**Background**

Our gait laboratory tests control software for powered legs on above-knee amputees, and builds and maintains its own equipment. We need a tethered powered knee prosthesis for the right side, with a passive foot. It is used indoors on a treadmill, and the wearer is always in a fall harness. Supply, amplifier and computer stay on the bench.

**Goals**

- Knee flexion from straight to at least 90 degrees, with 80 N m peak in that range.
- Swing from straight to 60 degrees and back in 0.7 s, at strides of 1.3 s.
- Continuous powered level walking for wearers up to 85 kg.
- Measure knee angle, and all six forces and moments between knee and foot.
- After a stop or power fault the knee may yield, but must not swing free.
- Tilt alignment above and below the knee, and rotation at the socket.

**Constraints**

- Two legs a year.
- Structure for a wearer of 115 kg. Proof loads after ISO 10328: 4,130 N along the shank, 2,490 N on the heel, and 2,260 N on the ball of the foot, 127 mm ahead of the shank line and leaning back by 11 mm in 100.
- Knee axis 510 mm above the sole, to match the sound leg. The socket's mounting face is at most 150 mm above that axis and takes four M6 screws on a 36 mm square.
- Above the shoe, nothing but loose leads and their plug stands more than 70 mm to either side of the leg's centre plane.
- At most 5.5 kg, with foot and shoe.
- Supply 48 V, with an amplifier of 20 A peak; motor rating 150 W.
- Foot size 27 in an ordinary high-top shoe, which may be altered.
- The maker is our own small machine shop with one machinist. Two legs a year pay for no moulds or dies, and assembly is with hand tools.

## Design

**What the knee has to do**

A smooth swing from 0 to 60 degrees in 0.35 s peaks at 1.57 × 60 / 0.35 = 269 degrees a second. The torque peak is 80 N m.

The hardest structural case is the ball of the foot. The proof force leans back by 0.11, so its line passes 73 mm ahead of the knee: 2,246 N × 73 mm = 165 N m, trying to bend the straight knee backwards. The stops must carry that, not the drive.

**Where to put the motor**

A 150 W motor, 40 mm in diameter, is 85 mm long with its encoder. Set across the knee, outside a joint 74 mm wide, it would reach 37 + 85 = 122 mm from the centre plane before any gear stage. The limit is 70 mm. So the motor stands upright behind the shank and drives a ball screw, which swings the knee through a crank.

The motor could sit at either end of the screw. At the ankle end its 0.5 kg would sit about 225 mm from the knee axis with the leg straight; at the knee end it sits about 80 mm away. I hang it from the knee head. The price is that the screw's free end travels down behind the heel as the knee bends. The nut pivot therefore stands 82 mm behind the shank axis, which leaves the screw about 12 mm from the shoe with the pyramids square, and the shoe's collar is cut away at the back. Tilt can bring the heel nearer, so the gap must be checked at each alignment. At 100 degrees the end is still about 20 mm above the floor.

**Crank and screw lead**

The crank pin is 60 mm behind and 67 mm above the knee axis, a radius of 90 mm. Its lever about the knee is 64 mm straight, 90 mm at 45 degrees, 64 mm at 90 and 48 mm at 100. With a 4 mm lead, the straight leg has a ratio of 2π × 64 / 4 = 100 to 1, and mid flexion 141 to 1.

- **Speed:** 269 degrees a second at 141 to 1 is 6,320 rpm, against 7,590 unloaded. The motor's back-EMF is then 40 V, which leaves 8 V for the winding.
- **Peak torque:** 20 A × 0.0603 N m/A × 100 × 0.85 = 102 N m at 0 and at 90 degrees. The controller limits it to 80. At 100 degrees only 77 N m is available.
- **Continuous torque:** 0.187 N m × 100 × 0.85 = 16 N m with the leg straight.

A 2 mm lead on this crank would need 12,640 rpm. Halving the crank as well would restore the speed, but double the force in screw, pins and bearings.

**The motor cage**

At 20 A the screw pushes with 1.2 N m × 0.85 × 2π / 0.004 m = 1,600 N. The end stops can raise this to an estimated 3 kN. None of it may reach the motor. The screw's 8 mm journal runs in two angular-contact bearings, 8 × 22 × 7 mm, set back to back and held by a locknut. A backlash-free jaw coupling passes torque only.

Four 11 mm tie rods on a 54 mm circle stand round the motor with 1.5 mm to spare, and four 12 mm posts span the coupling. The open cage leaves the motor in free air and the coupling's clamp screws in reach. Plates, rods, posts and housing are 6061; the clevis and nut carrier, which hold the pivots, are 7075.

**Knee joint and end stops**

The head is milled from 7075, with the shaft and crank pin bores made in one set-up. A 12 mm shaft of hardened 420 stainless is locked in it and runs in bronze bushes in two cheeks.

Under the 165 N m case the stop contact, at worst 16.5 mm from the axis, carries 10 kN. Less the foot load, 7.8 kN hangs on the shaft. Each side sees 3.9 kN × 8.8 mm = 34 N m, or about 230 MPa at the set-screw flats, which suits hardened steel.

A rubber pad of 42 × 14 × 8 mm meets the head at each end of the range. It stands 2.5 mm above aluminium lands, so the head reaches solid metal about 6 degrees further on. At full flexion the ball nut is 5.3 mm from the bearing cap, and that gap outlasts the pad's travel. A flanged screw in the end of the ball screw keeps the nut on its track.

**Shank**

The shank is 40 × 40 × 2 mm tube in 6061. Just above the gussets the forefoot load bends it with 2,246 N × 102 mm = 229 N m. With a section modulus of 3,535 mm³ after milling, that is 65 MPa.

Screws alone would load thin walls through their threads. Instead, 10 mm cross sleeves in reamed holes carry the shear, and a screw in each end clamps the joint. At the knee, a block with a solid tongue spans the tube, so that clamping does not dent it. At the foot, two gussets spread the moment over a 13 mm base plate, which also carries the nut's pivot blocks.

**Force sensing and the foot**

A flat six-axis cell, 65 × 10 mm, sits between shank and foot. I estimate 185 N m for the push-off of a 115 kg wearer, against its range of 200. The proof load puts 2,246 N × 119 mm = 266 N m on it, beyond the range but inside its 300 % overload. The hub plate's 34 mm neck sees about 85 MPa nominal, and a 4 mm root radius eases the corner.

Foot, shell and pyramid adapters are bought. Pyramids above and below the knee give tilt, and a rotation adapter turns the socket.

**Knee angle and leads**

A hollow potentiometer sits on a small board outside the outer cheek. A D-shaped stub on the knee shaft drives it with 0.01 mm of interference, so there is no backlash. The encoder counts motor turns.

The motor lead is tied to the cage rods, and leads that cross the knee hang in loops. The encoder has an in-line plug, but the motor lead is soldered to the motor and its relay and must be unsoldered before the cage can leave the leg. A printed holder keeps the load cell's leads on the shank.

**Stop and power fault**

The relay on the bench shorts the motor through the tether, so it is no help once the tether fails. A second relay, 29 × 15.7 × 12.7 mm, therefore sits on the cage, with its closed contact straight across the motor's terminals. The stop chain's 24 V holds it open through two thin cores in the motor lead. When the plug comes out, it drops and shorts the motor.

A broken motor core leaves that 24 V standing. The watchdog therefore opens the chain when the motor's current misses the set one by 1 A for 20 ms. With about 10 ms for the relay to drop, the knee turns 269 × 0.03 = 8 degrees at swing speed. While less than 1 A is asked for, or 5 to 7 N m at the knee depending on its angle, a break stays unseen until more is needed. Until then the knee can swing free, so the watchdog still needs a check that works below 1 A, such as a short test pulse.

At full speed 40 V across a winding of about 1.2 ohms sends 33 A through the contact for a moment, against 16 A rated. Should it weld, the motor stays shorted, which is the safe side. Each session starts with the plug out: the knee must resist the hand.

The relay is glued under the top plate after the clevis is screwed on, and covers those screws. The clevis bushes can be changed without undoing them.

**How two a year are made**

Structural pieces are milled or turned from bar, plate and tube. Pins are turned, hardened and ground. Sensor housings and cable parts are sintered nylon, which needs no mould. The pads are cut from sheet.

**Assembly and service**

The gussets are clamped to the tube before they are screwed to the base plate; the pyramid receiver below then covers the front pair of those screws. The knee shaft is locked in the head and the cheeks close over it. The finished actuator slides in from behind and is held by one crank pin and two trunnion pins, so it comes out again without opening the knee. The bushes and the screw's track take lithium grease.

**Check against the brief**

- **Flexion, at least 90 degrees:** met, 100.
- **80 N m over 0 to 90 degrees:** met by calculation, with 102 N m available at both ends. It drops to 77 at 100 degrees.
- **Swing in 0.7 s:** met on motor speed, 6,320 of 7,590 rpm; the ball screw's own limit must be checked with its maker, and the swing tested under load.
- **Continuous walking at 85 kg:** to be tested. I estimate 3.1 A rms, which is the motor's whole rating, so there is no margin. Unless a heat run shows otherwise, the motor needs a fan or a higher lasting torque.
- **Proof loads and 115 kg:** to be tested. The sections worked above have ample static margin: 65 MPa in the tube against a yield of about 240, and 85 in the hub's neck against over 400. Still to be worked out are fatigue, the hub's six M5 screws and the knee block's stop lands, which overhang the shank tube on a floor only 4 mm thick and may need a thicker block. In rising from a seat, the drive only helps the sound leg of a heavy wearer.
- **Measurement:** met for knee angle and for all six loads at 85 kg. At 115 kg the range isn't shown, as 185 of 200 N m is an estimate: work it out from gait data, and fit a larger cell if it falls short.
- **Fault behaviour:** missed while a broken motor core goes unseen, otherwise to be tested. A bench relay shorts the motor, and I estimate that under 80 N m the knee yields at 65 degrees a second in mid flexion and 130 at 0 and 90 degrees. There is no holding brake, so the harness is essential. With the plug out or a motor core broken, the bench relay no longer reaches the motor and the knee would swing free; the relay on the cage shorts the motor in either case, but after a broken core only once more than 1 A is asked for.
- **Alignment:** met, tilt at both ends and rotation at the socket.
- **Knee height:** met, 510 mm. **Socket face:** met, 134 mm above the axis, with the 36 mm pattern.
- **Side limit:** met, 59 mm on both sides.
- **Mass:** to be weighed. The budget is 4.45 kg, but a tally of the pieces comes nearer 5.0. Both are under 5.5, but neither counts the missing guard.
- **Supply and motor rating:** met, 48 V, 20 A and 150 W.
- **Foot and shoe:** met, a size 27 foot in a high-top shoe with its collar cut away behind the heel.
- **Shop limits:** met, no moulds or dies and hand-tool assembly.

The screw is open, with only wipers on the nut. That suits a clean laboratory and nowhere else. Even there it can catch trouser cloth at up to 6,320 rpm, or crush a finger between nut and bearing cap with some 1,600 N. A guard must close off the screw and that gap before the first fitting. Its room is still to be checked: at full flexion only 5.3 mm is left between nut and cap, and behind the heel it must clear the shoe, and the treadmill at heel strike. A shell fixed to the shank would also meet the encoder's plug, which comes down beside the screw as the knee bends. The model still lacks this guard.

design.py (build123d, millimetres) builds the pieces and their assembly, and ends with product, the parts list, where each made piece names the folder of its shop programs. Its other words: bodies: what moves as one, the first standing still; joins: how the copies of a body hold; joints: a tree, each at 0 in the pose drawn; stops: copies that meet at the end of a range; loops: pins that close a linkage; couples: gears, screws, belts and cables; cables: drawn only; order: each copy with the way it comes from, and how far; show: about six seconds of the product at work; stands: false if it is held, hung or bolted down; mounted: what a wall, door or bench holds; part_of: the larger machine; in_place: wound, tied or threaded where it sits; carries: the load of its use; yearly: how many are made in a year; spec: the ratings, loads, sizes and flows of such a product; drives: what moves each axis; tools: tool points with their payload; unit: two parts of one bought reducer or screw. Part 1 of 3:

FILE: design.py
"""Tethered powered knee prosthesis, right leg: a DC motor and a ball screw swing the knee as a slider-crank; the foot is passive."""
import math
from functools import cache
from typing import NamedTuple

from build123d import *


# ---------------------------------------------------------------- skeleton (the toe points to +y, the outer side is +x)
KNEE_Z = 510
CRANK_Y, CRANK_Z = -60, 67  # crank pin, from the knee axis
NUT_Y, NUT_Z = -82, 183  # pivot of the ball nut, far enough back for the screw's end to pass the heel at any alignment
FLEXION = 100  # from the straight leg; the head's back wall on its stop pad ends it
REACH = math.hypot(NUT_Y - CRANK_Y, KNEE_Z + CRANK_Z - NUT_Z)  # pivot to pivot, leg straight
LEAN = math.degrees(math.asin((NUT_Y - CRANK_Y) / REACH))

# ---------------------------------------------------------------- fits and edges
RUN, SLIP, PRESS = 0.06, 0.05, 0.05  # running and slip clearance off the shaft; interference of a bush, which closes its bore by 0.03
PILOT_FIT = 0.02  # ground pilots of the motor, the ball nut, the trunnion pins and the knee shaft's stub
SIDE_PLAY = 0.1  # beside each bush flange
EDGE = 0.5  # edge break and lead-in
PITCH = {3: 0.5, 4: 0.7, 5: 0.8, 6: 1, 8: 1.25}  # ISO coarse
CLEAR = {3: 3.4, 4: 4.5, 5: 5.5, 6: 6.6}
COUNTERBORE = {3: (6, 3.5), 4: (8, 4.5), 5: (9.5, 5.5)}
SINK = 2.24  # head of ISO 10642, in thread diameters

# ---------------------------------------------------------------- modular adapters: four M6 on a 36 mm square, pyramid and four M8 set screws
ADAPTER_W, ADAPTER_T, ADAPTER_R, ADAPTER_PITCH = 50, 6, 7, 36
DOME_R, DOME_H = 27, 6
PYRAMID_W, PYRAMID_H, PYRAMID_FLARE, PYRAMID_GRIP = 16, 14, 10, 9.5  # heights from the dome's crown
RECEIVER_D, RECEIVER_H, RECEIVER_ROOM, RECEIVER_RIM = 38, 15, 24, 4.5
ROTATOR_D, ROTATOR_RISE, ROTATOR_LUG_ANGLE = 54, 30, 225
ROTATOR_LUG = (20, 18, 11)  # long, wide, high

# ---------------------------------------------------------------- knee
HEAD_W, HEAD_GAP, HEAD_TOP, HEAD_FRONT = 55, 36, 71, 27
HEAD_BOSS_R, HEAD_LUG_R, HEAD_STOP_L, HEAD_FILLET, HEAD_CORNER = 20, 14, 33, 10, 3
HEAD_ROOF, HEAD_ROOF_HOLE_D, HEAD_NOTCH_Y, HEAD_NOTCH_R, HEAD_POCKET_R = 14, 34, -28, 10, 9  # hollow between the walls
HEAD_FLOOR, HEAD_BACK_Y, HEAD_BACK_Z = 5, -10, 31  # floor and back wall bear on the stop pads over their whole width
SHAFT_D, SHAFT_FLAT, SHAFT_FLAT_W = 12, 5, 8
STUB_D, STUB_L, STUB_FLAT_L = 4, 10, 6  # D-shaped drive of the potentiometer
POT_FLAT, STUB_GRIP = 1.52, 0.01  # flat of the rotor's hole; across it the stub is ground to a light push fit, so that the angle has no backlash
STUB_FLAT = POT_FLAT + PILOT_FIT / 2 + STUB_GRIP
PIN_D, PIN_HEAD_D, PIN_HEAD_H = 8, 15, 4.5  # crank pin and trunnion pins
PIN_FLAT, PIN_FLAT_W = 1, 6  # sunk flats for their set screws
PIN_KEY, PIN_KEY_L, PIN_PILOT_L = 5, 3, 3.5  # hexagon socket and its chip room
CRANK_PIN_L, CLIP_Z = HEAD_W + 3, -HEAD_W - SIDE_PLAY  # through both lugs, with a clip outside the inner one
CLIP_GROOVE_D, CLIP_GROOVE_W, CLIP_D, CLIP_T = 6, 0.75, 12, 0.7  # DIN 6799 6
CENTRE_D = 2  # for the tailstock
BUSH_WALL, BUSH_FLANGE_T = 2, 1.4
KNEE_BUSH_L, KNEE_BUSH_FLANGE, PIVOT_BUSH_L, PIVOT_BUSH_FLANGE = 6.5, 22, 5, 16
CHEEK_T, CHEEK_R, CHEEK_DROP, CHEEK_TIP, CHEEK_CORNER = 8, 25, 77, 12, 6
CHEEK_X = HEAD_W / 2 + BUSH_FLANGE_T + SIDE_PLAY  # inner face
CHEEK_SLEEVE_Z = (-40, -60)  # from the knee axis
PAD_L, PAD_W, PAD_T, PAD_R, PAD_Y = 42, 14, 8, 3.5, 16.5  # stop pads
PAD_TRAVEL, PAD_SEAT, PAD_PLAY, PAD_BULGE = 2.5, 1.5, 0.3, 2  # they stand so far above the block's lands, in a trough that lets them spread
BLOCK_W, BLOCK_L, BLOCK_T, BLOCK_R = 2 * CHEEK_X, 50, 9.5, 4  # its width sets the cheeks' spacing
BLOCK_COLLAR_L, BLOCK_COLLAR_R, BLOCK_TONGUE_W, BLOCK_SPIGOT_L = 4, 7, 18, 36  # a solid tongue carries the cheek screws' preload across the tube
BLOCK_Z = KNEE_Z - HEAD_BOSS_R - PAD_TRAVEL - BLOCK_T  # top of the tube
PAD_Z = BLOCK_T + PAD_TRAVEL - PAD_T  # floor of a pad's seat, from the top of the tube

# ---------------------------------------------------------------- shank
TUBE_W, TUBE_WALL = 40, 2
TUBE_SEAT_W, TUBE_SEAT_L = 39.5, 42  # milled under the cheeks and gussets, so that no fit depends on the extrusion's tolerance
TUBE_SOCKET, TUBE_SOCKET_R, TUBE_SOCKET_L = (36.4, 35.8), 6.5, BLOCK_SPIGOT_L + 1  # the side walls are milled inside to fit the knee block
SPIGOT_W, TONGUE_W = TUBE_W - 2 * TUBE_WALL - 0.8, TUBE_SOCKET[0] - SLIP  # a lead into the raw bore; the fit in the milled one
SLEEVE_D, SLEEVE_SHORT, SLEEVE_TAP = 10, 0.6, 14  # cross sleeves carry the shear
BASE_Z, BASE_T, BASE_W, BASE_FRONT, BASE_BACK, BASE_R = 165, 13, 60, 28, NUT_Y - 17, 4
BASE_SPIGOT_H, BASE_HOLE_D, BASE_PASS_D = 4, 31, 26
BASE_WINDOW, BASE_WINDOW_Y, BASE_WINDOW_R = (30, 42), -44, 7
TUBE_L = BLOCK_Z - BASE_Z
CHEEK_PAD_T, CHEEK_PAD_Z = CHEEK_X - TUBE_SEAT_W / 2, BLOCK_Z - KNEE_Z - 0.5
CHEEK_PAD_W, CHEEK_PAD_L, CHEEK_PAD_R = 20, 37, 5  # lies on the tube
GUSSET_T, GUSSET_H, GUSSET_TOP_Y, GUSSET_BACK, GUSSET_HEEL, GUSSET_R = 8, 84, -6, -56, 10, 3
GUSSET_POCKET, GUSSET_POCKET_R = 5.5, 4.5  # in the inner face
GUSSET_POCKETS = [[(-1, 13), (-1, 80), (-47, 13)], [(2, 22), (17, 22), (17, 48), (2, 48)]]
GUSSET_X, GUSSET_SEAT_L = (TUBE_SEAT_W + GUSSET_T) / 2, GUSSET_H + 1
GUSSET_SLEEVE_Y, GUSSET_SLEEVE_Z, GUSSET_SCREW_Y = 8, (13, 57), (-50, -29, -6)
PIVOT_T, PIVOT_R, PIVOT_SCREW_Y = 12, 15, 5.5
PIVOT_X, PIVOT_DROP = (HEAD_GAP + PIVOT_T) / 2, NUT_Z - BASE_Z
DOWEL_D, DOWEL_L, PIVOT_DOWEL_Y, GUSSET_DOWEL_Y = 3, 10, 11.5, (-39.5, 13)  # two in each pivot block, two in the outer gusset
TRUNNION_D, TRUNNION_TIP_L = 10, 6.5  # ground shank in the block's reamed bore, and the tip in the bush
CARRIER_L, CARRIER_H, CARRIER_R = 40, 18, 11
FORK_W = HEAD_GAP - 2 * (BUSH_FLANGE_T + SIDE_PLAY)  # clevis and nut carrier
HOLDER_Z, HOLDER_H, HOLDER_W, HOLDER_T, HOLDER_FIN_W, HOLDER_WAY_D = 387, 42, 36, 10, 14, 7
HOLDER_FIN = [(0, 21), (8, 21), (39, 4), (37, -5), (29, -15), (16, -12), (0, -21)]
HOLDER_WAYS = [(5, -12), (13, 11), (30, 11)]
HOLDER_SLIT, HOLDER_SLIT_ANGLES = 2.6, (180, 90, 90)  # the leads are pressed in from the side
HOLDER_SCREW_Y, HOLDER_SCREW_Z, HOLDER_FOOT = -2, 12, 4
RIVET_NUT_D, RIVET_NUT_L, RIVET_NUT_FLANGE_D, RIVET_NUT_FLANGE_T = 5, 6.5, 7, 0.8  # M3 blind rivet nut as set

# ---------------------------------------------------------------- actuator (levels along it, from the crank pin)
CLEVIS_R, CLEVIS_SLOT, CLEVIS_SLOT_Z, CLEVIS_BODY_Z, CLEVIS_NECK_D = 14, 11, -15, -26, 27
CLEVIS_PILOT_D, CLEVIS_PILOT_L, CLEVIS_PCD = 10, 2.5, 19
TOP_Z, TOP_D, TOP_T = -42, 78, 12
TOP_FLAT, TOP_VENT_D, TOP_VENT_PCD = 33, 21, 52  # the flat clears the shank with the flexion pad pressed home
ROD_D, ROD_L, ROD_PCD, ROD_TAP = 11, 95, 54, 14
PILOT_D, PILOT_L, PILOT_SEAT = 9, 1.5, 2  # on both ends of rods and posts
PLATE_Z, PLATE_D, PLATE_T = TOP_Z - TOP_T - ROD_L, 72, 15
PLATE_WELL, PLATE_UNDER_D, PLATE_UNDER = 7, 30, 2.5
PLATE_POCKET_D, PLATE_POCKET_PCD, PLATE_POCKET, PLATE_POCKET_ANGLES = 11, 57, 12, (60, 120, 240, 300)  # in the underside
POST_D, POST_L, POST_PITCH = 12, 46, (46, 26)
HOUSING_Z, HOUSING_D, HOUSING_T, HOUSING_BOSS_D, HOUSING_BOSS_L = PLATE_Z - PLATE_T - POST_L, 76, 16, 54, 7
HOUSING_H = HOUSING_T + HOUSING_BOSS_L
HOUSING_POCKET, HOUSING_POCKET_R, HOUSING_POCKET_W, HOUSING_POCKET_ARC, HOUSING_POCKET_ANGLES = 11, 24, 21, 40, (90, 270)
CAP_T, CAP_SPIGOT_L, CAP_PCD, THROAT_D = 4, 2.3, 30, 18  # the screws stand close to the spigot, so that their preload does not dish the cap
CAP_GAP = 0.3  # the spigot clamps the outer rings whatever their width tolerance
CAP_Z = HOUSING_Z - HOUSING_H - CAP_GAP
BEARING_BORE, BEARING_D, BEARING_W, BEARING_RING_D = 8, 22, 7, 12.5  # 708 A, two back to back
BEARING_Z = CAP_Z + CAP_SPIGOT_L  # underside of the pair
SPACER_L, LOCKNUT_D, LOCKNUT_H = 9, 18, 8  # precision locknut M8 x 1
LOCKNUT_Z = BEARING_Z + 2 * BEARING_W + SPACER_L
MOTOR_D, MOTOR_L, MOTOR_PILOT_D, MOTOR_PCD, MOTOR_SHAFT_D, MOTOR_SHAFT_L = 40, 71, 15, 22, 6, 21  # face of a 40 mm, 150 W motor
MOTOR_Z = PLATE_Z - PLATE_WELL
ENCODER_D, ENCODER_H, ENCODER_ANGLE = 27, 14, 235
TERMINAL_R, TERMINAL_H, TERMINAL_ANGLES = 17, 6, (-35, -75)
RELAY_L, RELAY_H, RELAY_W = 29, 15.7, 12.7  # lies on its side under the top plate
RELAY_PIN_L, RELAY_PIN_PITCH, RELAY_PIN_X = 3.5, 7.5, (-12, 3, 8, 13)  # coil, closed contact, common, open contact
COUPLING_D, COUPLING_L, COUPLING_Z = 20, 30, PLATE_Z - PLATE_T - 2
COUPLING_HUB_L, COUPLING_SEAM = 10, 1  # jaw coupling
SCREW_D, SCREW_L, SCREW_END_L, SCREW_THREAD_L, SCREW_JOURNAL_L = 12, 185, 12, 13, 20
SCREW_LEAD = 4
NUT_D, NUT_L, NUT_FLANGE_D, NUT_FLANGE_W, NUT_FLANGE_T, NUT_PCD = 22, 28, 40, 25, 6, 31  # miniature flanged nut 12 x 4
COUPLER_AT, COUPLER_D, COUPLER_L, BOOT_L = (-46, -17, -150), 24, 50, 15  # in-line plug of the encoder
SADDLE_Z, SADDLE_H, SADDLE_FROM, SADDLE_TO, STRAP_W = -136, 10, 2.5, 16, 7.6  # between the inner rod and the plug, from the rod's axis
TETHER_D, TIE_W, TIE_T = 6, 4.8, 1.2

# ---------------------------------------------------------------- knee angle sensor (heights from the outer cheek)
SENSOR_D, SENSOR_H, SENSOR_FLOOR, SENSOR_ROOM_D, SENSOR_PILOT_L = 49, 6, 2, 43, 1.1
LID_D, LID_H, LID_WALL, LID_R, LID_SCREW_Y, PILLAR_D = 47, 7, 2, 2.5, 19, 7
BOARD_D, BOARD_W, BOARD_T, BOARD_Z, BOARD_SCREW_X, BOARD_HOLE_D = 40, 30, 1.6, 3.5, 15, 6
POT_W, POT_H, POT_ROTOR_D = 11, 2.2, 7
LEAD_X, LEAD_Y, LEAD_D, LEAD_GRIP = 14, 9.5, 3, 0.4  # mouth of the board's socket; the cap squeezes the lead's jacket

# ---------------------------------------------------------------- load cell and foot
CELL_D, CELL_H, CELL_RING_PCD, CELL_HUB_PCD = 65, 10, 54, 24  # flat six-axis cell, bolted by its ring above and its hub below
CELL_RECESS_D, CELL_HUB_D, CELL_BORE, CELL_PILOT_L, CELL_GAP = 44, 34, 14, 1.5, 0.5  # the gaps keep ring and hub off each other's plate
CELL_PLATE_T, CELL_PLATE_HOLE_D = 11, 38
HUB_PLATE_W, HUB_PLATE_T, HUB_PLATE_H, HUB_PLATE_R, HUB_PLATE_HOLE_D = 50, 10, 33, 7, 11
HUB_ROOT_R = 4  # between flange and neck, which every push-off bends
RECEIVER_RISE, PYRAMID_RISE = RECEIVER_H + ADAPTER_T, DOME_H + ADAPTER_T  # dome's crown to each mounting face
KNEE_CROWN = KNEE_Z + HEAD_TOP + PYRAMID_RISE
SHIN_CROWN = BASE_Z - BASE_T - RECEIVER_RISE
CELL_Z = SHIN_CROWN - PYRAMID_RISE - CELL_PLATE_T - CELL_H
FOOT_CROWN = CELL_Z - HUB_PLATE_H - RECEIVER_RISE
TOE_OUT, FOOT_X, FOOTBED_Z, KEEL_Z, KEEL_T, SOLE_H, TOE_SPRING = 6, -3, 18, 22, 10, 28, 15
# Level outlines of foot and shoe: height, back, front, half width at the heel, half width at the ball
KEEL_ROW = (-45, 190, 28, 32)
SHELL_ROWS = [(18, -53, 213, 39, 44), (26, -56, 218, 42, 47), (36, -56, 218, 43, 47), (46, -56, 213, 44, 45), (55, -56, 200, 44, 42),
              (61, -55, 178, 45, 38), (66, -55, 152, 45, 35), (71, -54, 135, 45, 33), (77, -53, 122, 45, 32)]
SHELL_ROOM_ROWS = [(30, -36, 166, 31, 34), (38, -39, 170, 35, 38), (46, -47, 176, 39, 38), (55, -51, 164, 40, 35), (63, -51, 132, 41, 30), (71, -50, 100, 41, 28), (79, -48, 76, 41, 28)]
SOLE_ROW = (-63, 236, 49, 55)
SOLE_SEAM_Z, SOLE_SEAM = (6, 22), 0.8  # joint of the outsole, and the stitch channel under the rim
UPPER_ROWS = [(26, -61, 233, 47, 53), (38, -61, 232, 48, 53), (49, -61, 225, 49, 51), (58, -61, 208, 49, 47), (64, -60, 184, 50, 43), (69, -60, 158, 50, 40),
              (77, -59, 135, 51, 38), (91, -58, 114, 52, 36), (108, -58, 101, 53, 35), (127, -58, 96, 53, 35), (146, -56, 98, 52, 35), (165, -54, 106, 50, 35)]
UPPER_T, PANEL_PROUD, TONGUE_GAP = 4, 1, 20  # counter, toe cap and lace stays lie on the vamp
EYELET_Z, EYELET_ANGLE = (68, 75, 85, 98, 113, 128, 142), 26
COLLAR_Z, COLLAR_RIB, COLLAR_PUFF, COLLAR_FLARE = 76, 17, 3, 4
# Panels of the shoe, seen from the side
SHOE_SEAM = [(-52, 28), (-44, 40), (-26, 53), (-4, 65), (14, 80), (24, 98)]  # between counter and vamp
COUNTER_PANEL = [(-80, 28), *SHOE_SEAM, (6, 85), (-80, 78)]
COLLAR_PANEL = [(-80, 78), (6, 85), (24, 98), (44, 124), (70, 147), (20, 142), (-20, 136), (-80, 120)]
VAMP_PANEL = [(260, 28), (260, 160), (90, 160), (78, 156), (70, 147), (44, 124), *SHOE_SEAM[::-1]]
TOE_PANEL = [(146, 27), (156, 44), (180, 58), (196, 70), (260, 70), (260, 27)]
STAY_PANEL = [(140, 63), (112, 76), (92, 91), (80, 108), (76, 127), (80, 152), (172, 152), (172, 63)]
COLLAR_CUT = [(-17, 70), (17, 70), (25, 95), (29, 150), (-29, 150), (-25, 95)]  # cut away behind the heel for the screw's end
PLUG_AT, PLUG_LEAN = (116, -10, 580), 7
PLUG_FLUTES, PLUG_SCREW_Z, PLUG_SCREW_D = 12, 36, 5  # on its locking ring; the screw of its cable clamp

# ---------------------------------------------------------------- holes, shared with the machining programs
WAY = {"+X": (1, 0, 0), "-X": (-1, 0, 0), "+Y": (0, 1, 0), "-Y": (0, -1, 0), "+Z": (0, 0, 1), "-Z": (0, 0, -1)}
SIDES = (1, -1)
DOWNWARD, UPWARD = (Align.CENTER, Align.CENTER, Align.MAX), (Align.CENTER, Align.CENTER, Align.MIN)


class Holes(NamedTuple):
    """Like holes in one face. how: drill, ream, tap, recess (flat floor) or sink (for a countersunk head)."""
    how: str
    d: float
    depth: float
    face: str
    at: list
    through: bool = False

    def spots(self, sunk=0):
        return [Plane(p, z_dir=WAY[self.face]).location * Pos(0, 0, -sunk) for p in self.at]


def polar(r, angle):
    return r * math.cos(math.radians(angle)), r * math.sin(math.radians(angle))


def ring(pcd, count, z, start=0):
    return [(*polar(pcd / 2, start + k * 360 / count), z) for k in range(count)]


def grid(dx, dy, z, y=0):
    return [(i * dx / 2, y + j * dy / 2, z) for i in SIDES for j in SIDES]


def level(points, z):
    return [(x, y, z) for x, y, _ in points]


def bolt_holes(m, thick, face, at):
    """Counterbores and clearance holes for socket screws."""
    return [Holes("drill", CLEAR[m], thick, face, at, True), Holes("recess", *COUNTERBORE[m], face, at)]


WALL_X = (HEAD_W + HEAD_GAP) / 4
HEAD_BORE = Holes("ream", SHAFT_D, HEAD_W, "+X", [(HEAD_W / 2, 0, 0)], True)
HEAD_PIN_BORE = Holes("ream", PIN_D, HEAD_W, "+X", [(HEAD_W / 2, CRANK_Y, CRANK_Z)], True)
HEAD_PIN_TAPS = Holes("tap", 4, HEAD_LUG_R - PIN_D / 2 + PIN_FLAT, "+Z", [(s * WALL_X, CRANK_Y, CRANK_Z + HEAD_LUG_R) for s in SIDES], True)
HEAD_ROOF_HOLE = Holes("recess", HEAD_ROOF_HOLE_D, HEAD_ROOF + HEAD_POCKET_R, "+Z", [(0, 0, HEAD_TOP)], True)
HEAD_TAPS = Holes("tap", 6, 12, "+Z", grid(ADAPTER_PITCH, ADAPTER_PITCH, HEAD_TOP))
HEAD_SET_TAPS = Holes("tap", 4, HEAD_BOSS_R - SHAFT_FLAT, "-Z", [(s * WALL_X, 0, -HEAD_BOSS_R) for s in SIDES], True)
CHEEK_BORE = Holes("ream", SHAFT_D + 2 * BUSH_WALL, CHEEK_T, "+X", [(CHEEK_T, 0, 0)], True)
CHEEK_SLEEVES = Holes("ream", SLEEVE_D, CHEEK_T + CHEEK_PAD_T, "+X", [(CHEEK_T, 0, z) for z in CHEEK_SLEEVE_Z], True)
CHEEK_TAPS = Holes("tap", 3, CHEEK_T, "+X", [(CHEEK_T, s * BOARD_SCREW_X, 0) for s in SIDES] + [(CHEEK_T, 0, s * LID_SCREW_Y) for s in SIDES], True)
BLOCK_SLEEVES = Holes("ream", SLEEVE_D, TONGUE_W, "+X", [(TONGUE_W / 2, 0, KNEE_Z + z - BLOCK_Z) for z in CHEEK_SLEEVE_Z], True)
TUBE_SLEEVES = Holes("ream", SLEEVE_D, TUBE_W, "+X", [(TUBE_W / 2, GUSSET_SLEEVE_Y, z) for z in GUSSET_SLEEVE_Z] + [(TUBE_W / 2, 0, KNEE_Z + z - BASE_Z) for z in CHEEK_SLEEVE_Z], True)
TUBE_NUT_HOLES = Holes("drill", RIVET_NUT_D, TUBE_WALL, "+X", [(TUBE_W / 2, HOLDER_SCREW_Y, HOLDER_Z - BASE_Z + s * HOLDER_SCREW_Z) for s in SIDES], True)
GUSSET_SLEEVES = Holes("ream", SLEEVE_D, GUSSET_T, "+X", [(GUSSET_T / 2, GUSSET_SLEEVE_Y, z) for z in GUSSET_SLEEVE_Z], True)
GUSSET_TAPS = Holes("tap", 4, 9, "-Z", [(0, y, 0) for y in GUSSET_SCREW_Y])
GUSSET_DOWELS = Holes("ream", DOWEL_D, DOWEL_L / 2 + 0.5, "-Z", [(0, y, 0) for y in GUSSET_DOWEL_Y])
BASE_GUSSET_BOLTS = bolt_holes(4, BASE_T, "-Z", [(s * GUSSET_X, y, -BASE_T) for s in SIDES for y in GUSSET_SCREW_Y])
BASE_PIVOT_BOLTS = bolt_holes(5, BASE_T, "-Z", grid(2 * PIVOT_X, 2 * PIVOT_SCREW_Y, -BASE_T, NUT_Y))
BASE_TAPS = Holes("tap", 6, BASE_T, "-Z", grid(ADAPTER_PITCH, ADAPTER_PITCH, -BASE_T), True)
BASE_DOWELS = Holes("ream", DOWEL_D, DOWEL_L / 2, "+Z", grid(2 * PIVOT_X, 2 * PIVOT_DOWEL_Y, 0, NUT_Y) + [(GUSSET_X, y, 0) for y in GUSSET_DOWEL_Y])
BASE_OPENINGS = [Holes("recess", BASE_HOLE_D, BASE_T + BASE_SPIGOT_H, "-Z", [(0, 0, -BASE_T)], True), Holes("recess", BASE_PASS_D, BASE_T, "-Z", [(0, NUT_Y, -BASE_T)], True)]
PIVOT_BORE = Holes("ream", TRUNNION_D, PIVOT_T, "+X", [(PIVOT_T / 2, 0, 0)], True)
PIVOT_SET_TAP = Holes("tap", 4, PIVOT_R - TRUNNION_D / 2 + PIN_FLAT, "+Z", [(0, 0, PIVOT_R)], True)
PIVOT_TAPS = Holes("tap", 5, 10, "-Z", [(0, s * PIVOT_SCREW_Y, -PIVOT_DROP) for s in SIDES])
PIVOT_DOWELS = Holes("ream", DOWEL_D, GUSSET_DOWELS.depth, "-Z", [(0, s * PIVOT_DOWEL_Y, -PIVOT_DROP) for s in SIDES])
NUT_BOLTS = [(*polar(NUT_PCD / 2, a), CARRIER_H / 2) for a in (60, 120, 240, 300)]
CARRIER_BORE = Holes("ream", NUT_D, CARRIER_H, "+Z", [(0, 0, CARRIER_H / 2)], True)
CARRIER_TAPS = Holes("tap", 3, 9, "+Z", NUT_BOLTS)
SCREW_END_TAP = Holes("tap", 6, 14, "-Z", [(0, 0, -SCREW_L)])
FORK_BORE = Holes("ream", PIN_D + 2 * BUSH_WALL, FORK_W, "+X", [(FORK_W / 2, 0, 0)], True)
CLEVIS_TAPS = Holes("tap", 4, 10, "-Z", ring(CLEVIS_PCD, 4, TOP_Z, 45))
RODS, POSTS = ring(ROD_PCD, 4, 0), grid(*POST_PITCH, 0)
TOP_PILOT = Holes("recess", CLEVIS_PILOT_D, CLEVIS_PILOT_L + 0.5, "+Z", [(0, 0, 0)])
TOP_CLEVIS_BOLTS = bolt_holes(4, TOP_T, "-Z", level(CLEVIS_TAPS.at, -TOP_T))
TOP_ROD_HOLES = [Holes("drill", CLEAR[5], TOP_T, "-Z", level(RODS, -TOP_T), True), Holes("recess", PILOT_D, PILOT_SEAT, "-Z", level(RODS, -TOP_T))]
TOP_VENTS = Holes("recess", TOP_VENT_D, TOP_T, "-Z", ring(TOP_VENT_PCD, 4, -TOP_T, 45), True)
PLATE_WEB = PLATE_T - PLATE_WELL - PLATE_UNDER
PLATE_MOTOR_HOLES = Holes("drill", CLEAR[3], PLATE_WEB, "+Z", ring(MOTOR_PCD, 6, -PLATE_WELL), True)
PLATE_POST_BOLTS, PLATE_ROD_BOLTS = bolt_holes(5, PLATE_T, "+Z", POSTS), bolt_holes(5, PLATE_T, "-Z", level(RODS, -PLATE_T))
PLATE_UPPER = [Holes("recess", MOTOR_D + 1, PLATE_WELL, "+Z", [(0, 0, 0)]), Holes("ream", MOTOR_PILOT_D, PLATE_WEB, "+Z", [(0, 0, -PLATE_WELL)], True),
               PLATE_MOTOR_HOLES, *PLATE_POST_BOLTS, Holes("recess", PILOT_D, PILOT_SEAT, "+Z", RODS)]
PLATE_POCKETS = Holes("recess", PLATE_POCKET_D, PLATE_POCKET, "-Z", [(*polar(PLATE_POCKET_PCD / 2, a), -PLATE_T) for a in PLATE_POCKET_ANGLES])
PLATE_LOWER = [Holes("recess", PLATE_UNDER_D, PLATE_UNDER, "-Z", [(0, 0, -PLATE_T)]), PLATE_POCKETS, *PLATE_ROD_BOLTS, Holes("recess", PILOT_D, PILOT_SEAT, "-Z", level(POSTS, -PLATE_T))]
HOUSING_POST_HOLES = [Holes("recess", PILOT_D, PILOT_SEAT, "+Z", POSTS), Holes("tap", 5, 9.5, "+Z", level(POSTS, -PILOT_SEAT))]
HOUSING_CAP_TAPS = Holes("tap", 3, 7, "-Z", ring(CAP_PCD, 4, -HOUSING_H, 45))
CAP_SINKS = Holes("sink", 3, CAP_T, "-Z", level(HOUSING_CAP_TAPS.at, -CAP_T), True)
CELL_BOLTS = bolt_holes(4, CELL_PLATE_T, "+Z", ring(CELL_RING_PCD, 8, CELL_PLATE_T, 22.5))
CELL_PLATE_TAPS = Holes("tap", 6, CELL_PLATE_T, "+Z", grid(ADAPTER_PITCH, ADAPTER_PITCH, CELL_PLATE_T), True)
CELL_PLATE_HOLE = Holes("recess", CELL_PLATE_HOLE_D, CELL_PLATE_T + CELL_PILOT_L, "+Z", [(0, 0, CELL_PLATE_T)], True)
HUB_BOLTS = bolt_holes(5, HUB_PLATE_H, "-Z", ring(CELL_HUB_PCD, 6, -HUB_PLATE_H))
HUB_PLATE_TAPS = Holes("tap", 6, HUB_PLATE_T, "-Z", grid(ADAPTER_PITCH, ADAPTER_PITCH, -HUB_PLATE_H), True)
HUB_PLATE_HOLE = Holes("drill", HUB_PLATE_HOLE_D, HUB_PLATE_H + CELL_PILOT_L, "-Z", [(0, 0, -HUB_PLATE_H)], True)
CELL_TAPS = [Holes("tap", 4, CELL_H - CELL_GAP, "+Z", level(CELL_BOLTS[0].at, CELL_H), True), Holes("tap", 5, CELL_H - CELL_PILOT_L - CELL_GAP, "-Z", level(HUB_BOLTS[0].at, 0), True)]
MOTOR_TAPS = Holes("tap", 3, 5.3, "-Z", level(PLATE_MOTOR_HOLES.at, 0))
PYRAMID_SINKS = Holes("sink", 6, ADAPTER_T, "+Z", grid(ADAPTER_PITCH, ADAPTER_PITCH, -DOME_H), True)
RECEIVER_SINKS = Holes("sink", 6, ADAPTER_T, "-Z", grid(ADAPTER_PITCH, ADAPTER_PITCH, RECEIVER_H), True)
LID_SINKS = Holes("sink", 3, LID_H, "+Z", [(0, s * LID_SCREW_Y, LID_H) for s in SIDES], True)
BOARD_HOLES = Holes("drill", 3.5, BOARD_T, "+Z", [(s * BOARD_SCREW_X, 0, BOARD_T) for s in SIDES], True)  # wide, so that the shaft centres the board
HOLDER_HOLES = Holes("drill", CLEAR[3], HOLDER_T, "+X", [(HOLDER_T, HOLDER_SCREW_Y, s * HOLDER_SCREW_Z) for s in SIDES], True)


def drill_depth(holes):
    """Full-diameter depth of the drilled hole under a blind thread or reamed hole."""
    return holes.depth + (2 * PITCH[holes.d] if holes.how == "tap" else 1)


def core_d(holes):
    return holes.d - (PITCH[holes.d] if holes.how == "tap" else 0.2)


def cut_holes(*sets):
    for holes in sets:
        with Locations(*holes.spots()):
            r = CLEAR[holes.d] / 2 if holes.how == "sink" else holes.d / 2
            Cylinder(r, holes.depth, align=DOWNWARD, mode=Mode.SUBTRACT)
            if holes.how in ("tap", "ream") and not holes.through:
                Cylinder(core_d(holes) / 2, drill_depth(holes), align=DOWNWARD, mode=Mode.SUBTRACT)
            if holes.how in ("ream", "sink"):
                mouth = SINK * holes.d / 2 if holes.how == "sink" else r + EDGE
                Cone(r, mouth, mouth - r, align=DOWNWARD, mode=Mode.SUBTRACT)


def far_lead_in(holes):
    """The lead-in at the other end of a reamed through hole."""
    with Locations(*holes.spots(holes.depth)):
        Cone(holes.d / 2 + EDGE, holes.d / 2, EDGE, align=UPWARD, mode=Mode.SUBTRACT)


def break_faces(part, axis, size=EDGE):
    """Breaks the outline of the two end faces along an axis."""
    ends = part.faces().filter_by(axis).sort_by(axis)
    chamfer([*ends[0].outer_wire().edges(), *ends[-1].outer_wire().edges()], size)


def half_section(points):
    """A turned outline, (radius, z), ready to revolve about z."""
    with BuildSketch(Plane.XZ) as sketch:
        Polygon(*points, align=None)
    return sketch.sketch


def rounded_plan(width, length, radius, z=0, y=0):
    with BuildSketch(Plane.XY.offset(z)) as sketch:
        with Locations((0, y)):
            RectangleRounded(width, length, radius)
    return sketch.sketch


def hexagon(across_flats, z):
    with BuildSketch(Plane.XY.offset(z)) as sketch:
        RegularPolygon(across_flats / 2, 6, major_radius=False)
    return sketch.sketch


# ================================================================ knee
def head_profile():
    """Flat underside (extension stop), front, pyramid seat, crank lug, and the back face that lands at full flexion."""
    crank, stop = Vector(CRANK_Y, CRANK_Z), Vector(*polar(HEAD_BOSS_R, 270 - FLEXION))
    throat = stop + Vector(*polar(HEAD_STOP_L, 180 - FLEXION))
    arm = throat - crank
    under_lug = crank + Vector(*polar(HEAD_LUG_R, math.degrees(math.atan2(arm.Y, arm.X) - math.acos(HEAD_LUG_R / arm.length))))
    over_lug = Vector(CRANK_Y + math.sqrt(HEAD_LUG_R ** 2 - (HEAD_TOP - CRANK_Z) ** 2), HEAD_TOP)
    with BuildSketch(Plane.YZ) as sketch:
        with BuildLine():
            Polyline((0, -HEAD_BOSS_R), (HEAD_FRONT, -HEAD_BOSS_R), (HEAD_FRONT, HEAD_TOP), over_lug)
            ThreePointArc(over_lug, (CRANK_Y - HEAD_LUG_R, CRANK_Z), under_lug)
            Polyline(under_lug, throat, stop)
            RadiusArc(stop, (0, -HEAD_BOSS_R), -HEAD_BOSS_R)
        make_face()
        for corner in (throat, over_lug):
            fillet(sketch.vertices().sort_by_distance(corner)[0], HEAD_FILLET)
        fillet(sketch.vertices().group_by(Axis.X)[-1], HEAD_CORNER)
    return sketch.sketch


def head_fork():
    """The room between the two lugs, open to the back."""
    back = CRANK_Y - HEAD_LUG_R - 2 * HEAD_NOTCH_R
    return rounded_plan(HEAD_GAP, HEAD_NOTCH_Y - back, HEAD_NOTCH_R, 0, (HEAD_NOTCH_Y + back) / 2)


HEAD_ROOMS = [(HEAD_FLOOR - HEAD_BOSS_R, HEAD_BACK_Y), (HEAD_BACK_Z, HEAD_NOTCH_Y - HEAD_NOTCH_R - 2)]  # lower edge and back of the hollow, and of the window above the back wall


def head_room(low):
    """Between the walls and under the roof, seen from the front."""
    roof = HEAD_TOP - HEAD_ROOF
    with BuildSketch(Plane.XZ.offset(-HEAD_FRONT)) as sketch:
        with Locations((0, (low + roof) / 2)):
            RectangleRounded(HEAD_GAP, roof - low, HEAD_POCKET_R)
    return sketch.sketch


def make_knee_head():
    with BuildPart() as part:
        extrude(head_profile(), HEAD_W / 2, both=True)
        break_faces(part, Axis.X)
        extrude(head_fork(), CRANK_Z + 2 * HEAD_LUG_R, mode=Mode.SUBTRACT)
        for low, back in HEAD_ROOMS:
            extrude(head_room(low), HEAD_FRONT - back, dir=WAY["-Y"], mode=Mode.SUBTRACT)
        cut_holes(HEAD_BORE, HEAD_PIN_BORE, HEAD_PIN_TAPS, HEAD_ROOF_HOLE, HEAD_TAPS, HEAD_SET_TAPS)
        far_lead_in(HEAD_BORE)
        far_lead_in(HEAD_PIN_BORE)
    return part.part


SHAFT_HALF = CHEEK_X + KNEE_BUSH_L


def shaft_section(stock=0):
    r, stub, end = (SHAFT_D - RUN) / 2 + stock, (STUB_D - PILOT_FIT) / 2 + stock, SHAFT_HALF + STUB_L
    lead = EDGE + stock
    return [(0, -SHAFT_HALF), (r - lead, -SHAFT_HALF), (r, lead - SHAFT_HALF), (r, SHAFT_HALF - lead), (r - lead, SHAFT_HALF),
            (stub, SHAFT_HALF), (stub, end - lead), (stub - lead, end), (0, end)]


def make_knee_shaft():
    with BuildPart() as part:
        revolve(half_section(shaft_section()), Axis.Z)
        with Locations(*[(0, -SHAFT_FLAT - 1, s * WALL_X) for s in SIDES]):  # flats for the set screws
            Box(SHAFT_D, 2, SHAFT_FLAT_W, mode=Mode.SUBTRACT)
        with Locations((0, -STUB_FLAT - 1, SHAFT_HALF + STUB_L)):
            Box(STUB_D, 2, 2 * STUB_FLAT_L, mode=Mode.SUBTRACT)
    return part.part


PIN_HEAD = [(PIN_HEAD_D / 2, 0), (PIN_HEAD_D / 2, PIN_HEAD_H - 1), (PIN_HEAD_D / 2 - 1, PIN_HEAD_H), (0, PIN_HEAD_H)]
CRANK_PIN_FLATS, TRUNNION_FLATS = [s * WALL_X - HEAD_W / 2 for s in SIDES], [-PIVOT_T / 2]


def socket_pin(section, d, flats):
    """A headed pin; its hexagon socket turns the flats under their set screws."""
    with BuildPart() as part:
        revolve(half_section(section), Axis.Z)
        cut_holes(Holes("drill", PIN_KEY, PIN_PILOT_L, "+Z", [(0, 0, PIN_HEAD_H)]))
        extrude(hexagon(PIN_KEY, PIN_HEAD_H), -PIN_KEY_L, mode=Mode.SUBTRACT)
        with Locations(*[(0, d / 2, z) for z in flats]):
            Box(d, 2 * PIN_FLAT, PIN_FLAT_W, mode=Mode.SUBTRACT)
    return part.part


def crank_pin_section(stock=0):
    """Centre, lead-in, groove of the clip, ground journal and head."""
    end, groove, journal, lead = -CRANK_PIN_L, CLIP_GROOVE_D / 2, (PIN_D - RUN) / 2 + stock, EDGE + stock
    return [(0, end + CENTRE_D / 2), (CENTRE_D / 2, end), (journal - lead, end), (journal, end + lead), (journal, CLIP_Z - CLIP_GROOVE_W), (groove, CLIP_Z - CLIP_GROOVE_W),
            (groove, CLIP_Z), (journal, CLIP_Z), (journal, 0), *PIN_HEAD]


def make_crank_pin():
    return socket_pin(crank_pin_section(), PIN_D, CRANK_PIN_FLATS)


def bush_section(bore, length, flange):
    r, outer, lead = bore / 2, bore / 2 + BUSH_WALL + PRESS / 2, 0.3
    return [(r + lead, -BUSH_FLANGE_T), (flange / 2, -BUSH_FLANGE_T), (flange / 2, 0), (outer, 0), (outer, length - EDGE), (outer - EDGE, length),
            (r + lead, length), (r, length - lead), (r, lead - BUSH_FLANGE_T)]


def make_knee_bush():
    with BuildPart() as part:
        revolve(half_section(bush_section(SHAFT_D, KNEE_BUSH_L, KNEE_BUSH_FLANGE)), Axis.Z)
    return part.part


def make_pivot_bush():
    with BuildPart() as part:
        revolve(half_section(bush_section(PIN_D, PIVOT_BUSH_L, PIVOT_BUSH_FLANGE)), Axis.Z)
        chamfer(part.faces().sort_by(Axis.Z)[0].outer_wire().edges(), EDGE)  # leads the flange into its fork
    return part.part


def cheek_profile():
    with BuildSketch(Plane.YZ) as sketch:
        with BuildLine():
            Polyline((-CHEEK_R, 0), (-CHEEK_R, CHEEK_PAD_Z + 3), (-CHEEK_TIP, -CHEEK_DROP), (CHEEK_TIP, -CHEEK_DROP), (CHEEK_R, CHEEK_PAD_Z + 3), (CHEEK_R, 0))
            ThreePointArc((CHEEK_R, 0), (0, CHEEK_R), (-CHEEK_R, 0))
        make_face()
        fillet(sketch.vertices().filter_by(lambda v: v.Y < -1), CHEEK_CORNER)
    return sketch.sketch


def cheek_pad():
    with BuildSketch(Plane.YZ) as sketch:
        with Locations((0, CHEEK_PAD_Z - CHEEK_PAD_L / 2)):
            RectangleRounded(CHEEK_PAD_W, CHEEK_PAD_L, CHEEK_PAD_R)
    return sketch.sketch


def make_cheek():
    with BuildPart() as part:
        extrude(cheek_profile(), CHEEK_T, dir=WAY["+X"])
        break_faces(part, Axis.X)
        extrude(cheek_pad(), CHEEK_PAD_T, dir=WAY["-X"])
        cut_holes(CHEEK_BORE, CHEEK_SLEEVES, CHEEK_TAPS)
        far_lead_in(CHEEK_BORE)
        far_lead_in(CHEEK_SLEEVES)
    return part.part


def block_flange():
    return rounded_plan(BLOCK_W, BLOCK_L, BLOCK_R)


def block_collar():
    return rounded_plan(TONGUE_W, SPIGOT_W, BLOCK_COLLAR_R)


def block_tongue():
    return rounded_plan(TONGUE_W, BLOCK_TONGUE_W, 2)


def pad_trough():
    """Open to front and back; the lands on both sides are the hard stops."""
    return rounded_plan(PAD_L + 2 * PAD_BULGE, BLOCK_L + 16, 7, BLOCK_T)


def pad_seat(side):
    return rounded_plan(PAD_L + 2 * PAD_PLAY, PAD_W + 2 * PAD_PLAY, PAD_R + PAD_PLAY, PAD_Z, side * PAD_Y)


def make_knee_block():
    with BuildPart() as part:
        extrude(block_flange(), BLOCK_T)
        extrude(block_collar(), -BLOCK_COLLAR_L)
        extrude(block_tongue(), -BLOCK_SPIGOT_L)
        break_faces(part, Axis.Z)
        extrude(pad_trough(), PAD_Z + PAD_SEAT - BLOCK_T, mode=Mode.SUBTRACT)
        for side in SIDES:
            extrude(pad_seat(side), PAD_SEAT, mode=Mode.SUBTRACT)
        cut_holes(BLOCK_SLEEVES)
    return part.part


def make_stop_pad():
    with BuildPart() as part:
        extrude(rounded_plan(PAD_L, PAD_W, PAD_R), PAD_T)
    return part.part


# ================================================================ shank
TUBE_SEATS = [(0, GUSSET_SEAT_L), (TUBE_L - TUBE_SEAT_L, TUBE_L)]


def tube_socket():
    return rounded_plan(*TUBE_SOCKET, TUBE_SOCKET_R, TUBE_L)


def make_shank_tube():
    with BuildPart() as part:
        with BuildSketch():
            Rectangle(TUBE_W, TUBE_W)
            Rectangle(TUBE_W - 2 * TUBE_WALL, TUBE_W - 2 * TUBE_WALL, mode=Mode.SUBTRACT)
        extrude(amount=TUBE_L)
        for low, high in TUBE_SEATS:
            with Locations(*[(s * (TUBE_SEAT_W + TUBE_WALL) / 2, 0, low) for s in SIDES]):
                Box(TUBE_WALL, TUBE_W, high - low, align=UPWARD, mode=Mode.SUBTRACT)
        extrude(tube_socket(), -TUBE_SOCKET_L, mode=Mode.SUBTRACT)
        cut_holes(TUBE_SLEEVES, TUBE_NUT_HOLES)
    return part.part


CHEEK_SLEEVE_L, GUSSET_SLEEVE_L = 2 * (CHEEK_X + CHEEK_T) - SLEEVE_SHORT, TUBE_SEAT_W + 2 * GUSSET_T - SLEEVE_SHORT


def end_taps(m, depth, half):
    return [Holes("tap", m, depth, "+Z", [(0, 0, half)]), Holes("tap", m, depth, "-Z", [(0, 0, -half)])]


def sleeve(length):
    with BuildPart() as part:
        Cylinder((SLEEVE_D - SLIP) / 2, length)
        break_faces(part, Axis.Z)
        cut_holes(*end_taps(6, SLEEVE_TAP, length / 2))
    return part.part


def make_cheek_sleeve():
    return sleeve(CHEEK_SLEEVE_L)


def make_gusset_sleeve():
    return sleeve(GUSSET_SLEEVE_L)


def gusset_profile():
    with BuildSketch(Plane.YZ) as sketch:
        Polygon((TUBE_W / 2, 0), (TUBE_W / 2, GUSSET_H), (GUSSET_TOP_Y, GUSSET_H), (GUSSET_BACK, GUSSET_HEEL), (GUSSET_BACK, 0), align=None)
        fillet(sketch.vertices().filter_by(lambda v: v.Y > 1), GUSSET_R)
    return sketch.sketch


def gusset_pocket(corners):
    with BuildSketch(Plane.YZ.offset(-GUSSET_T / 2)) as sketch:
        Polygon(*corners, align=None)
        fillet(sketch.vertices(), GUSSET_POCKET_R)
    return sketch.sketch


def gusset():
    with BuildPart() as part:
        extrude(gusset_profile(), GUSSET_T / 2, both=True)
        break_faces(part, Axis.X)
        for corners in GUSSET_POCKETS:
            extrude(gusset_pocket(corners), GUSSET_POCKET, dir=WAY["+X"], mode=Mode.SUBTRACT)
        cut_holes(GUSSET_SLEEVES, GUSSET_TAPS)
        far_lead_in(GUSSET_SLEEVES)
    return part.part


def make_outer_gusset():
    """Its dowels place the whole shank on the base plate; the inner gusset follows the sleeves."""
    with BuildPart() as part:
        add(gusset())
        cut_holes(GUSSET_DOWELS)
    return part.part


def make_inner_gusset():
    with BuildPart() as part:
        mirror(gusset(), Plane.YZ)
    return part.part


def base_plan():
    return rounded_plan(BASE_W, BASE_FRONT - BASE_BACK, BASE_R, 0, (BASE_FRONT + BASE_BACK) / 2)


def base_window():
    return rounded_plan(*BASE_WINDOW, BASE_WINDOW_R, 0, BASE_WINDOW_Y)


def make_base_plate():
    with BuildPart() as part:
        extrude(base_plan(), -BASE_T)
        break_faces(part, Axis.Z)
        Cylinder(SPIGOT_W / 2, BASE_SPIGOT_H, align=UPWARD)  # leads the tube onto the dowels
        chamfer(part.faces().sort_by(Axis.Z)[-1].edges(), EDGE)
        extrude(base_window(), -BASE_T, mode=Mode.SUBTRACT)
        cut_holes(*BASE_OPENINGS, *BASE_GUSSET_BOLTS, *BASE_PIVOT_BOLTS, BASE_TAPS, BASE_DOWELS)
    return part.part


def arch(radius, drop):
    """A lug seen from the side: round about its pin, square at its foot."""
    with BuildSketch(Plane.YZ) as sketch:
        with BuildLine():
            Polyline((-radius, 0), (-radius, -drop), (radius, -drop), (radius, 0))
            ThreePointArc((radius, 0), (0, radius), (-radius, 0))
        make_face()
    return sketch.sketch


def make_pivot_block():
    with BuildPart() as part:
        extrude(arch(PIVOT_R, PIVOT_DROP), PIVOT_T / 2, both=True)
        break_faces(part, Axis.X)
        cut_holes(PIVOT_BORE, PIVOT_SET_TAP, PIVOT_TAPS, PIVOT_DOWELS)
        far_lead_in(PIVOT_BORE)
    return part.part


def trunnion_section(stock=0):
    """The tip that runs in the bush and the shank that fits the block, ground in one holding, and the head."""
    shank, tip, end, lead = (TRUNNION_D - PILOT_FIT) / 2 + stock, (PIN_D - RUN) / 2 + stock, -PIVOT_T - TRUNNION_TIP_L, EDGE + stock
    return [(0, end), (tip - lead, end), (tip, end + lead), (tip, stock - PIVOT_T), (shank, shank - tip + stock - PIVOT_T), (shank, 0), *PIN_HEAD]


def make_trunnion_pin():
    return socket_pin(trunnion_section(), TRUNNION_D, TRUNNION_FLATS)


def make_nut_carrier():
    with BuildPart() as part:
        extrude(rounded_plan(FORK_W, CARRIER_L, CARRIER_R), CARRIER_H / 2, both=True)
        break_faces(part, Axis.Z)
        cut_holes(CARRIER_BORE, CARRIER_TAPS, FORK_BORE)
        far_lead_in(FORK_BORE)
    return part.part


def make_cable_holder():
    with BuildPart() as part:
        Box(HOLDER_T, HOLDER_W, HOLDER_H, align=(Align.MIN, Align.CENTER, Align.CENTER))
        with BuildSketch(Plane.XZ.offset(-HOLDER_W / 2)) as fin:
            Polygon(*HOLDER_FIN[::-1], align=None)
            fillet(fin.vertices().filter_by(lambda v: v.X > HOLDER_T), 3)
        extrude(amount=HOLDER_FIN_W)
        with Locations(*[Location(*place) for place in zip(HOLDER_WAYS, HOLDER_SLIT_ANGLES)]):
            Cylinder(HOLDER_WAY_D / 2, HOLDER_H, mode=Mode.SUBTRACT)
            Box(HOLDER_T, HOLDER_SLIT, HOLDER_H, align=(Align.MIN, Align.CENTER, Align.CENTER), mode=Mode.SUBTRACT)
        cut_holes(HOLDER_HOLES, HOLDER_HOLES._replace(how="recess", d=6.5, depth=HOLDER_T - HOLDER_FOOT))
        with Locations(*HOLDER_HOLES.spots(HOLDER_T)):  # room for the rivet nuts' flanges
            Cylinder(RIVET_NUT_FLANGE_D / 2 + 0.3, RIVET_NUT_FLANGE_T + 0.2, align=UPWARD, mode=Mode.SUBTRACT)
    return part.part


# ================================================================ actuator
def make_clevis():
    with BuildPart() as part:
        extrude(arch(CLEVIS_R, -CLEVIS_BODY_Z), FORK_W / 2, both=True)
        chamfer([e for side in part.faces().filter_by(Axis.X) for e in side.edges() if e.center().Z > CLEVIS_BODY_Z + 1], EDGE)
        with Locations((0, 0, CLEVIS_BODY_Z)):
            Cylinder(CLEVIS_NECK_D / 2, CLEVIS_BODY_Z - TOP_Z, align=DOWNWARD)
        with Locations((0, 0, TOP_Z)):
            Cylinder((CLEVIS_PILOT_D - SLIP) / 2, CLEVIS_PILOT_L, align=DOWNWARD)
        chamfer(part.faces().sort_by(Axis.Z)[0].edges(), EDGE)
        with Locations((0, 0, CLEVIS_SLOT_Z)):
            Box(CLEVIS_SLOT, 3 * CLEVIS_R, 3 * CLEVIS_R, align=UPWARD, mode=Mode.SUBTRACT)
        cut_holes(FORK_BORE, CLEVIS_TAPS)
        far_lead_in(FORK_BORE)
    return part.part


def top_plan():
    with BuildSketch() as sketch:
        Circle(TOP_D / 2)
        with Locations((0, TOP_FLAT)):
            Rectangle(TOP_D, TOP_D, align=(Align.CENTER, Align.MIN), mode=Mode.SUBTRACT)
    return sketch.sketch


def make_top_plate():
    with BuildPart() as part:
        extrude(top_plan(), -TOP_T)
        break_faces(part, Axis.Z)
        cut_holes(TOP_PILOT, *TOP_CLEVIS_BOLTS, *TOP_ROD_HOLES, TOP_VENTS)
    return part.part

def pillar_section(d, length):
    """A rod or post between two plates, with a pilot at each end."""
    r, pilot, lead = d / 2, (PILOT_D - SLIP) / 2, 0.3
    end = [(r, length / 2), (pilot, length / 2), (pilot, length / 2 + PILOT_L - lead), (pilot - lead, length / 2 + PILOT_L), (0, length / 2 + PILOT_L)]
    return [(x, -z) for x, z in end[::-1]] + end


def make_tie_rod():
    with BuildPart() as part:
        revolve(half_section(pillar_section(ROD_D, ROD_L)), Axis.Z)
        cut_holes(*end_taps(5, ROD_TAP, ROD_L / 2 + PILOT_L))
    return part.part


def make_post():
    with BuildPart() as part:
        revolve(half_section(pillar_section(POST_D, POST_L)), Axis.Z)
        Hole(CLEAR[5] / 2)
    return part.part


def make_motor_plate():
    with BuildPart() as part:
        Cylinder(PLATE_D / 2, PLATE_T, align=DOWNWARD)
        break_faces(part, Axis.Z)
        cut_holes(*PLATE_UPPER, *PLATE_LOWER)
    return part.part


HOUSING_SEAT_L = CAP_SPIGOT_L - CAP_GAP + 2 * BEARING_W


def housing_section():
    flange, boss, seat, throat = HOUSING_D / 2, HOUSING_BOSS_D / 2, BEARING_D / 2, THROAT_D / 2
    return [(seat + EDGE, -HOUSING_H), (boss - EDGE, -HOUSING_H), (boss, EDGE - HOUSING_H), (boss, -HOUSING_T), (flange - EDGE, -HOUSING_T), (flange, EDGE - HOUSING_T),
            (flange, -EDGE), (flange - EDGE, 0), (throat, 0), (throat, HOUSING_SEAT_L - HOUSING_H), (seat, HOUSING_SEAT_L - HOUSING_H), (seat, EDGE - HOUSING_H)]


def housing_pocket(angle):
    """A kidney pocket between the feet of the posts."""
    with BuildSketch() as sketch:
        with BuildLine(mode=Mode.PRIVATE):
            arc = CenterArc((0, 0), HOUSING_POCKET_R, angle - HOUSING_POCKET_ARC / 2, HOUSING_POCKET_ARC)
        SlotArc(arc, HOUSING_POCKET_W)
    return sketch.sketch


def make_bearing_housing():
    with BuildPart() as part:
        revolve(half_section(housing_section()), Axis.Z)
        for angle in HOUSING_POCKET_ANGLES:
            extrude(housing_pocket(angle), HOUSING_POCKET, dir=WAY["-Z"], mode=Mode.SUBTRACT)
        cut_holes(*HOUSING_POST_HOLES, HOUSING_CAP_TAPS)
    return part.part


def cap_section():
    rim, spigot, throat, lead = HOUSING_BOSS_D / 2, (BEARING_D - SLIP) / 2, THROAT_D / 2, 0.3
    return [(throat, -CAP_T), (rim - EDGE, -CAP_T), (rim, EDGE - CAP_T), (rim, 0), (spigot, 0), (spigot, CAP_SPIGOT_L - lead), (spigot - lead, CAP_SPIGOT_L), (throat, CAP_SPIGOT_L)]


def make_bearing_cap():
    with BuildPart() as part:
        revolve(half_section(cap_section()), Axis.Z)
        cut_holes(CAP_SINKS)
    return part.part


SPACER_BORE = BEARING_BORE + 0.1


def make_bearing_spacer():
    with BuildPart() as part:
        Cylinder(SCREW_D / 2, SPACER_L, align=UPWARD)
        Hole(SPACER_BORE / 2)
    return part.part


SADDLE_SPAN = math.dist(RODS[2][:2], COUPLER_AT[:2])


def wrap(other_d, span, grow=0):
    """The line that a tie takes round a tie rod at the origin and something round beside it."""
    rod, other = ROD_D / 2 + grow, other_d / 2 + grow
    side = math.degrees(math.acos((rod - other) / span))
    with BuildSketch() as sketch:
        with BuildLine():
            near, far = CenterArc((0, 0), rod, side, 360 - 2 * side), CenterArc((span, 0), other, -side, 2 * side)
            Line(near @ 1, far @ 0)
            Line(far @ 1, near @ 0)
        make_face()
    return sketch.sketch


def make_coupler_saddle():
    """Two seats back to back: one on the inner tie rod, one under the encoder's plug."""
    with BuildPart() as part:
        extrude(wrap(COUPLER_D, SADDLE_SPAN), SADDLE_H / 2, both=True)
        with Locations(((SADDLE_FROM + SADDLE_TO) / 2, 0, 0)):
            Box(SADDLE_TO - SADDLE_FROM, 2 * COUPLER_D, SADDLE_H, mode=Mode.INTERSECT)
        Hole(ROD_D / 2)
        with Locations((SADDLE_SPAN, 0, 0)):
            Hole(COUPLER_D / 2)
    return part.part


# ================================================================ sensors
def make_sensor_base():
    with BuildPart() as part:
        Cylinder(SENSOR_D / 2, SENSOR_H, align=UPWARD)
        Cylinder(CHEEK_BORE.d / 2 - 0.25, SENSOR_PILOT_L, align=DOWNWARD)  # centres in the cheek's bore
        break_faces(part, Axis.Z)
        with BuildSketch(Plane.XY.offset(SENSOR_FLOOR)) as room:
            Circle(SENSOR_ROOM_D / 2)
            with Locations(*[(0, s * (LID_SCREW_Y + PILLAR_D / 2)) for s in SIDES]):  # lugs under the cap's screws
                SlotCenterToCenter(PILLAR_D, PILLAR_D, rotation=90, mode=Mode.SUBTRACT)
            fillet(room.vertices().filter_by(lambda v: abs(v.Y) > LID_SCREW_Y + 1), 1)
        extrude(amount=SENSOR_H, mode=Mode.SUBTRACT)
        with Locations(*level(BOARD_HOLES.at, 0)):
            Cylinder(PILLAR_D / 2, BOARD_Z, align=UPWARD)
        with Locations(*level(BOARD_HOLES.at + LID_SINKS.at, 0)):
            Hole(CLEAR[3] / 2)
        Hole(BOARD_HOLE_D / 2)
    return part.part


def make_sensor_cap():
    with BuildPart() as part:
        Cylinder(LID_D / 2, LID_H, align=UPWARD)
        fillet(part.edges().sort_by(Axis.Z)[-1], LID_R)
        with BuildSketch() as room:
            Circle(LID_D / 2 - LID_WALL)
            with Locations(*level(LID_SINKS.at, 0)):
                Circle(PILLAR_D / 2 + 1, mode=Mode.SUBTRACT)
        extrude(amount=LID_H - LID_WALL, mode=Mode.SUBTRACT)
        with Locations((LID_D / 2, LEAD_Y, 0)):  # notch for the lead
            Box(LID_D / 3, LEAD_D + LEAD_GRIP, LEAD_D - LEAD_GRIP, align=UPWARD, mode=Mode.SUBTRACT)
        cut_holes(LID_SINKS)
    return part.part


def make_sensor_board():
    with BuildPart() as part:
        with BuildSketch():
            Circle(BOARD_D / 2)
            Rectangle(BOARD_D + 1, BOARD_W, mode=Mode.INTERSECT)
            Circle(BOARD_HOLE_D / 2, mode=Mode.SUBTRACT)
        extrude(amount=BOARD_T)
        cut_holes(BOARD_HOLES)
    return part.part


def make_cell_plate():
    with BuildPart() as part:
        Cylinder(CELL_D / 2, CELL_PLATE_T, align=UPWARD)
        break_faces(part, Axis.Z)
        Cylinder((CELL_RECESS_D - SLIP) / 2, CELL_PILOT_L, align=DOWNWARD)
        chamfer(part.faces().sort_by(Axis.Z)[0].edges(), EDGE)
        cut_holes(CELL_PLATE_HOLE, *CELL_BOLTS, CELL_PLATE_TAPS)
    return part.part


def hub_flange():
    return rounded_plan(HUB_PLATE_W, HUB_PLATE_W, HUB_PLATE_R, -HUB_PLATE_H)


def make_hub_plate():
    """A four-hole flange for the foot's receiver, with a neck up to the cell's hub."""
    with BuildPart() as part:
        extrude(hub_flange(), HUB_PLATE_T)
        break_faces(part, Axis.Z)
        Cylinder(CELL_HUB_D / 2, HUB_PLATE_H - HUB_PLATE_T, align=DOWNWARD)
        fillet(part.faces().filter_by(Axis.Z).sort_by(Axis.Z)[1].inner_wires()[0].edges(), HUB_ROOT_R)
        Cylinder((CELL_BORE - SLIP) / 2, CELL_PILOT_L, align=UPWARD)
        chamfer(part.faces().sort_by(Axis.Z)[-1].edges(), EDGE)
        cut_holes(HUB_PLATE_HOLE, *HUB_BOLTS, HUB_PLATE_TAPS)
    return part.part
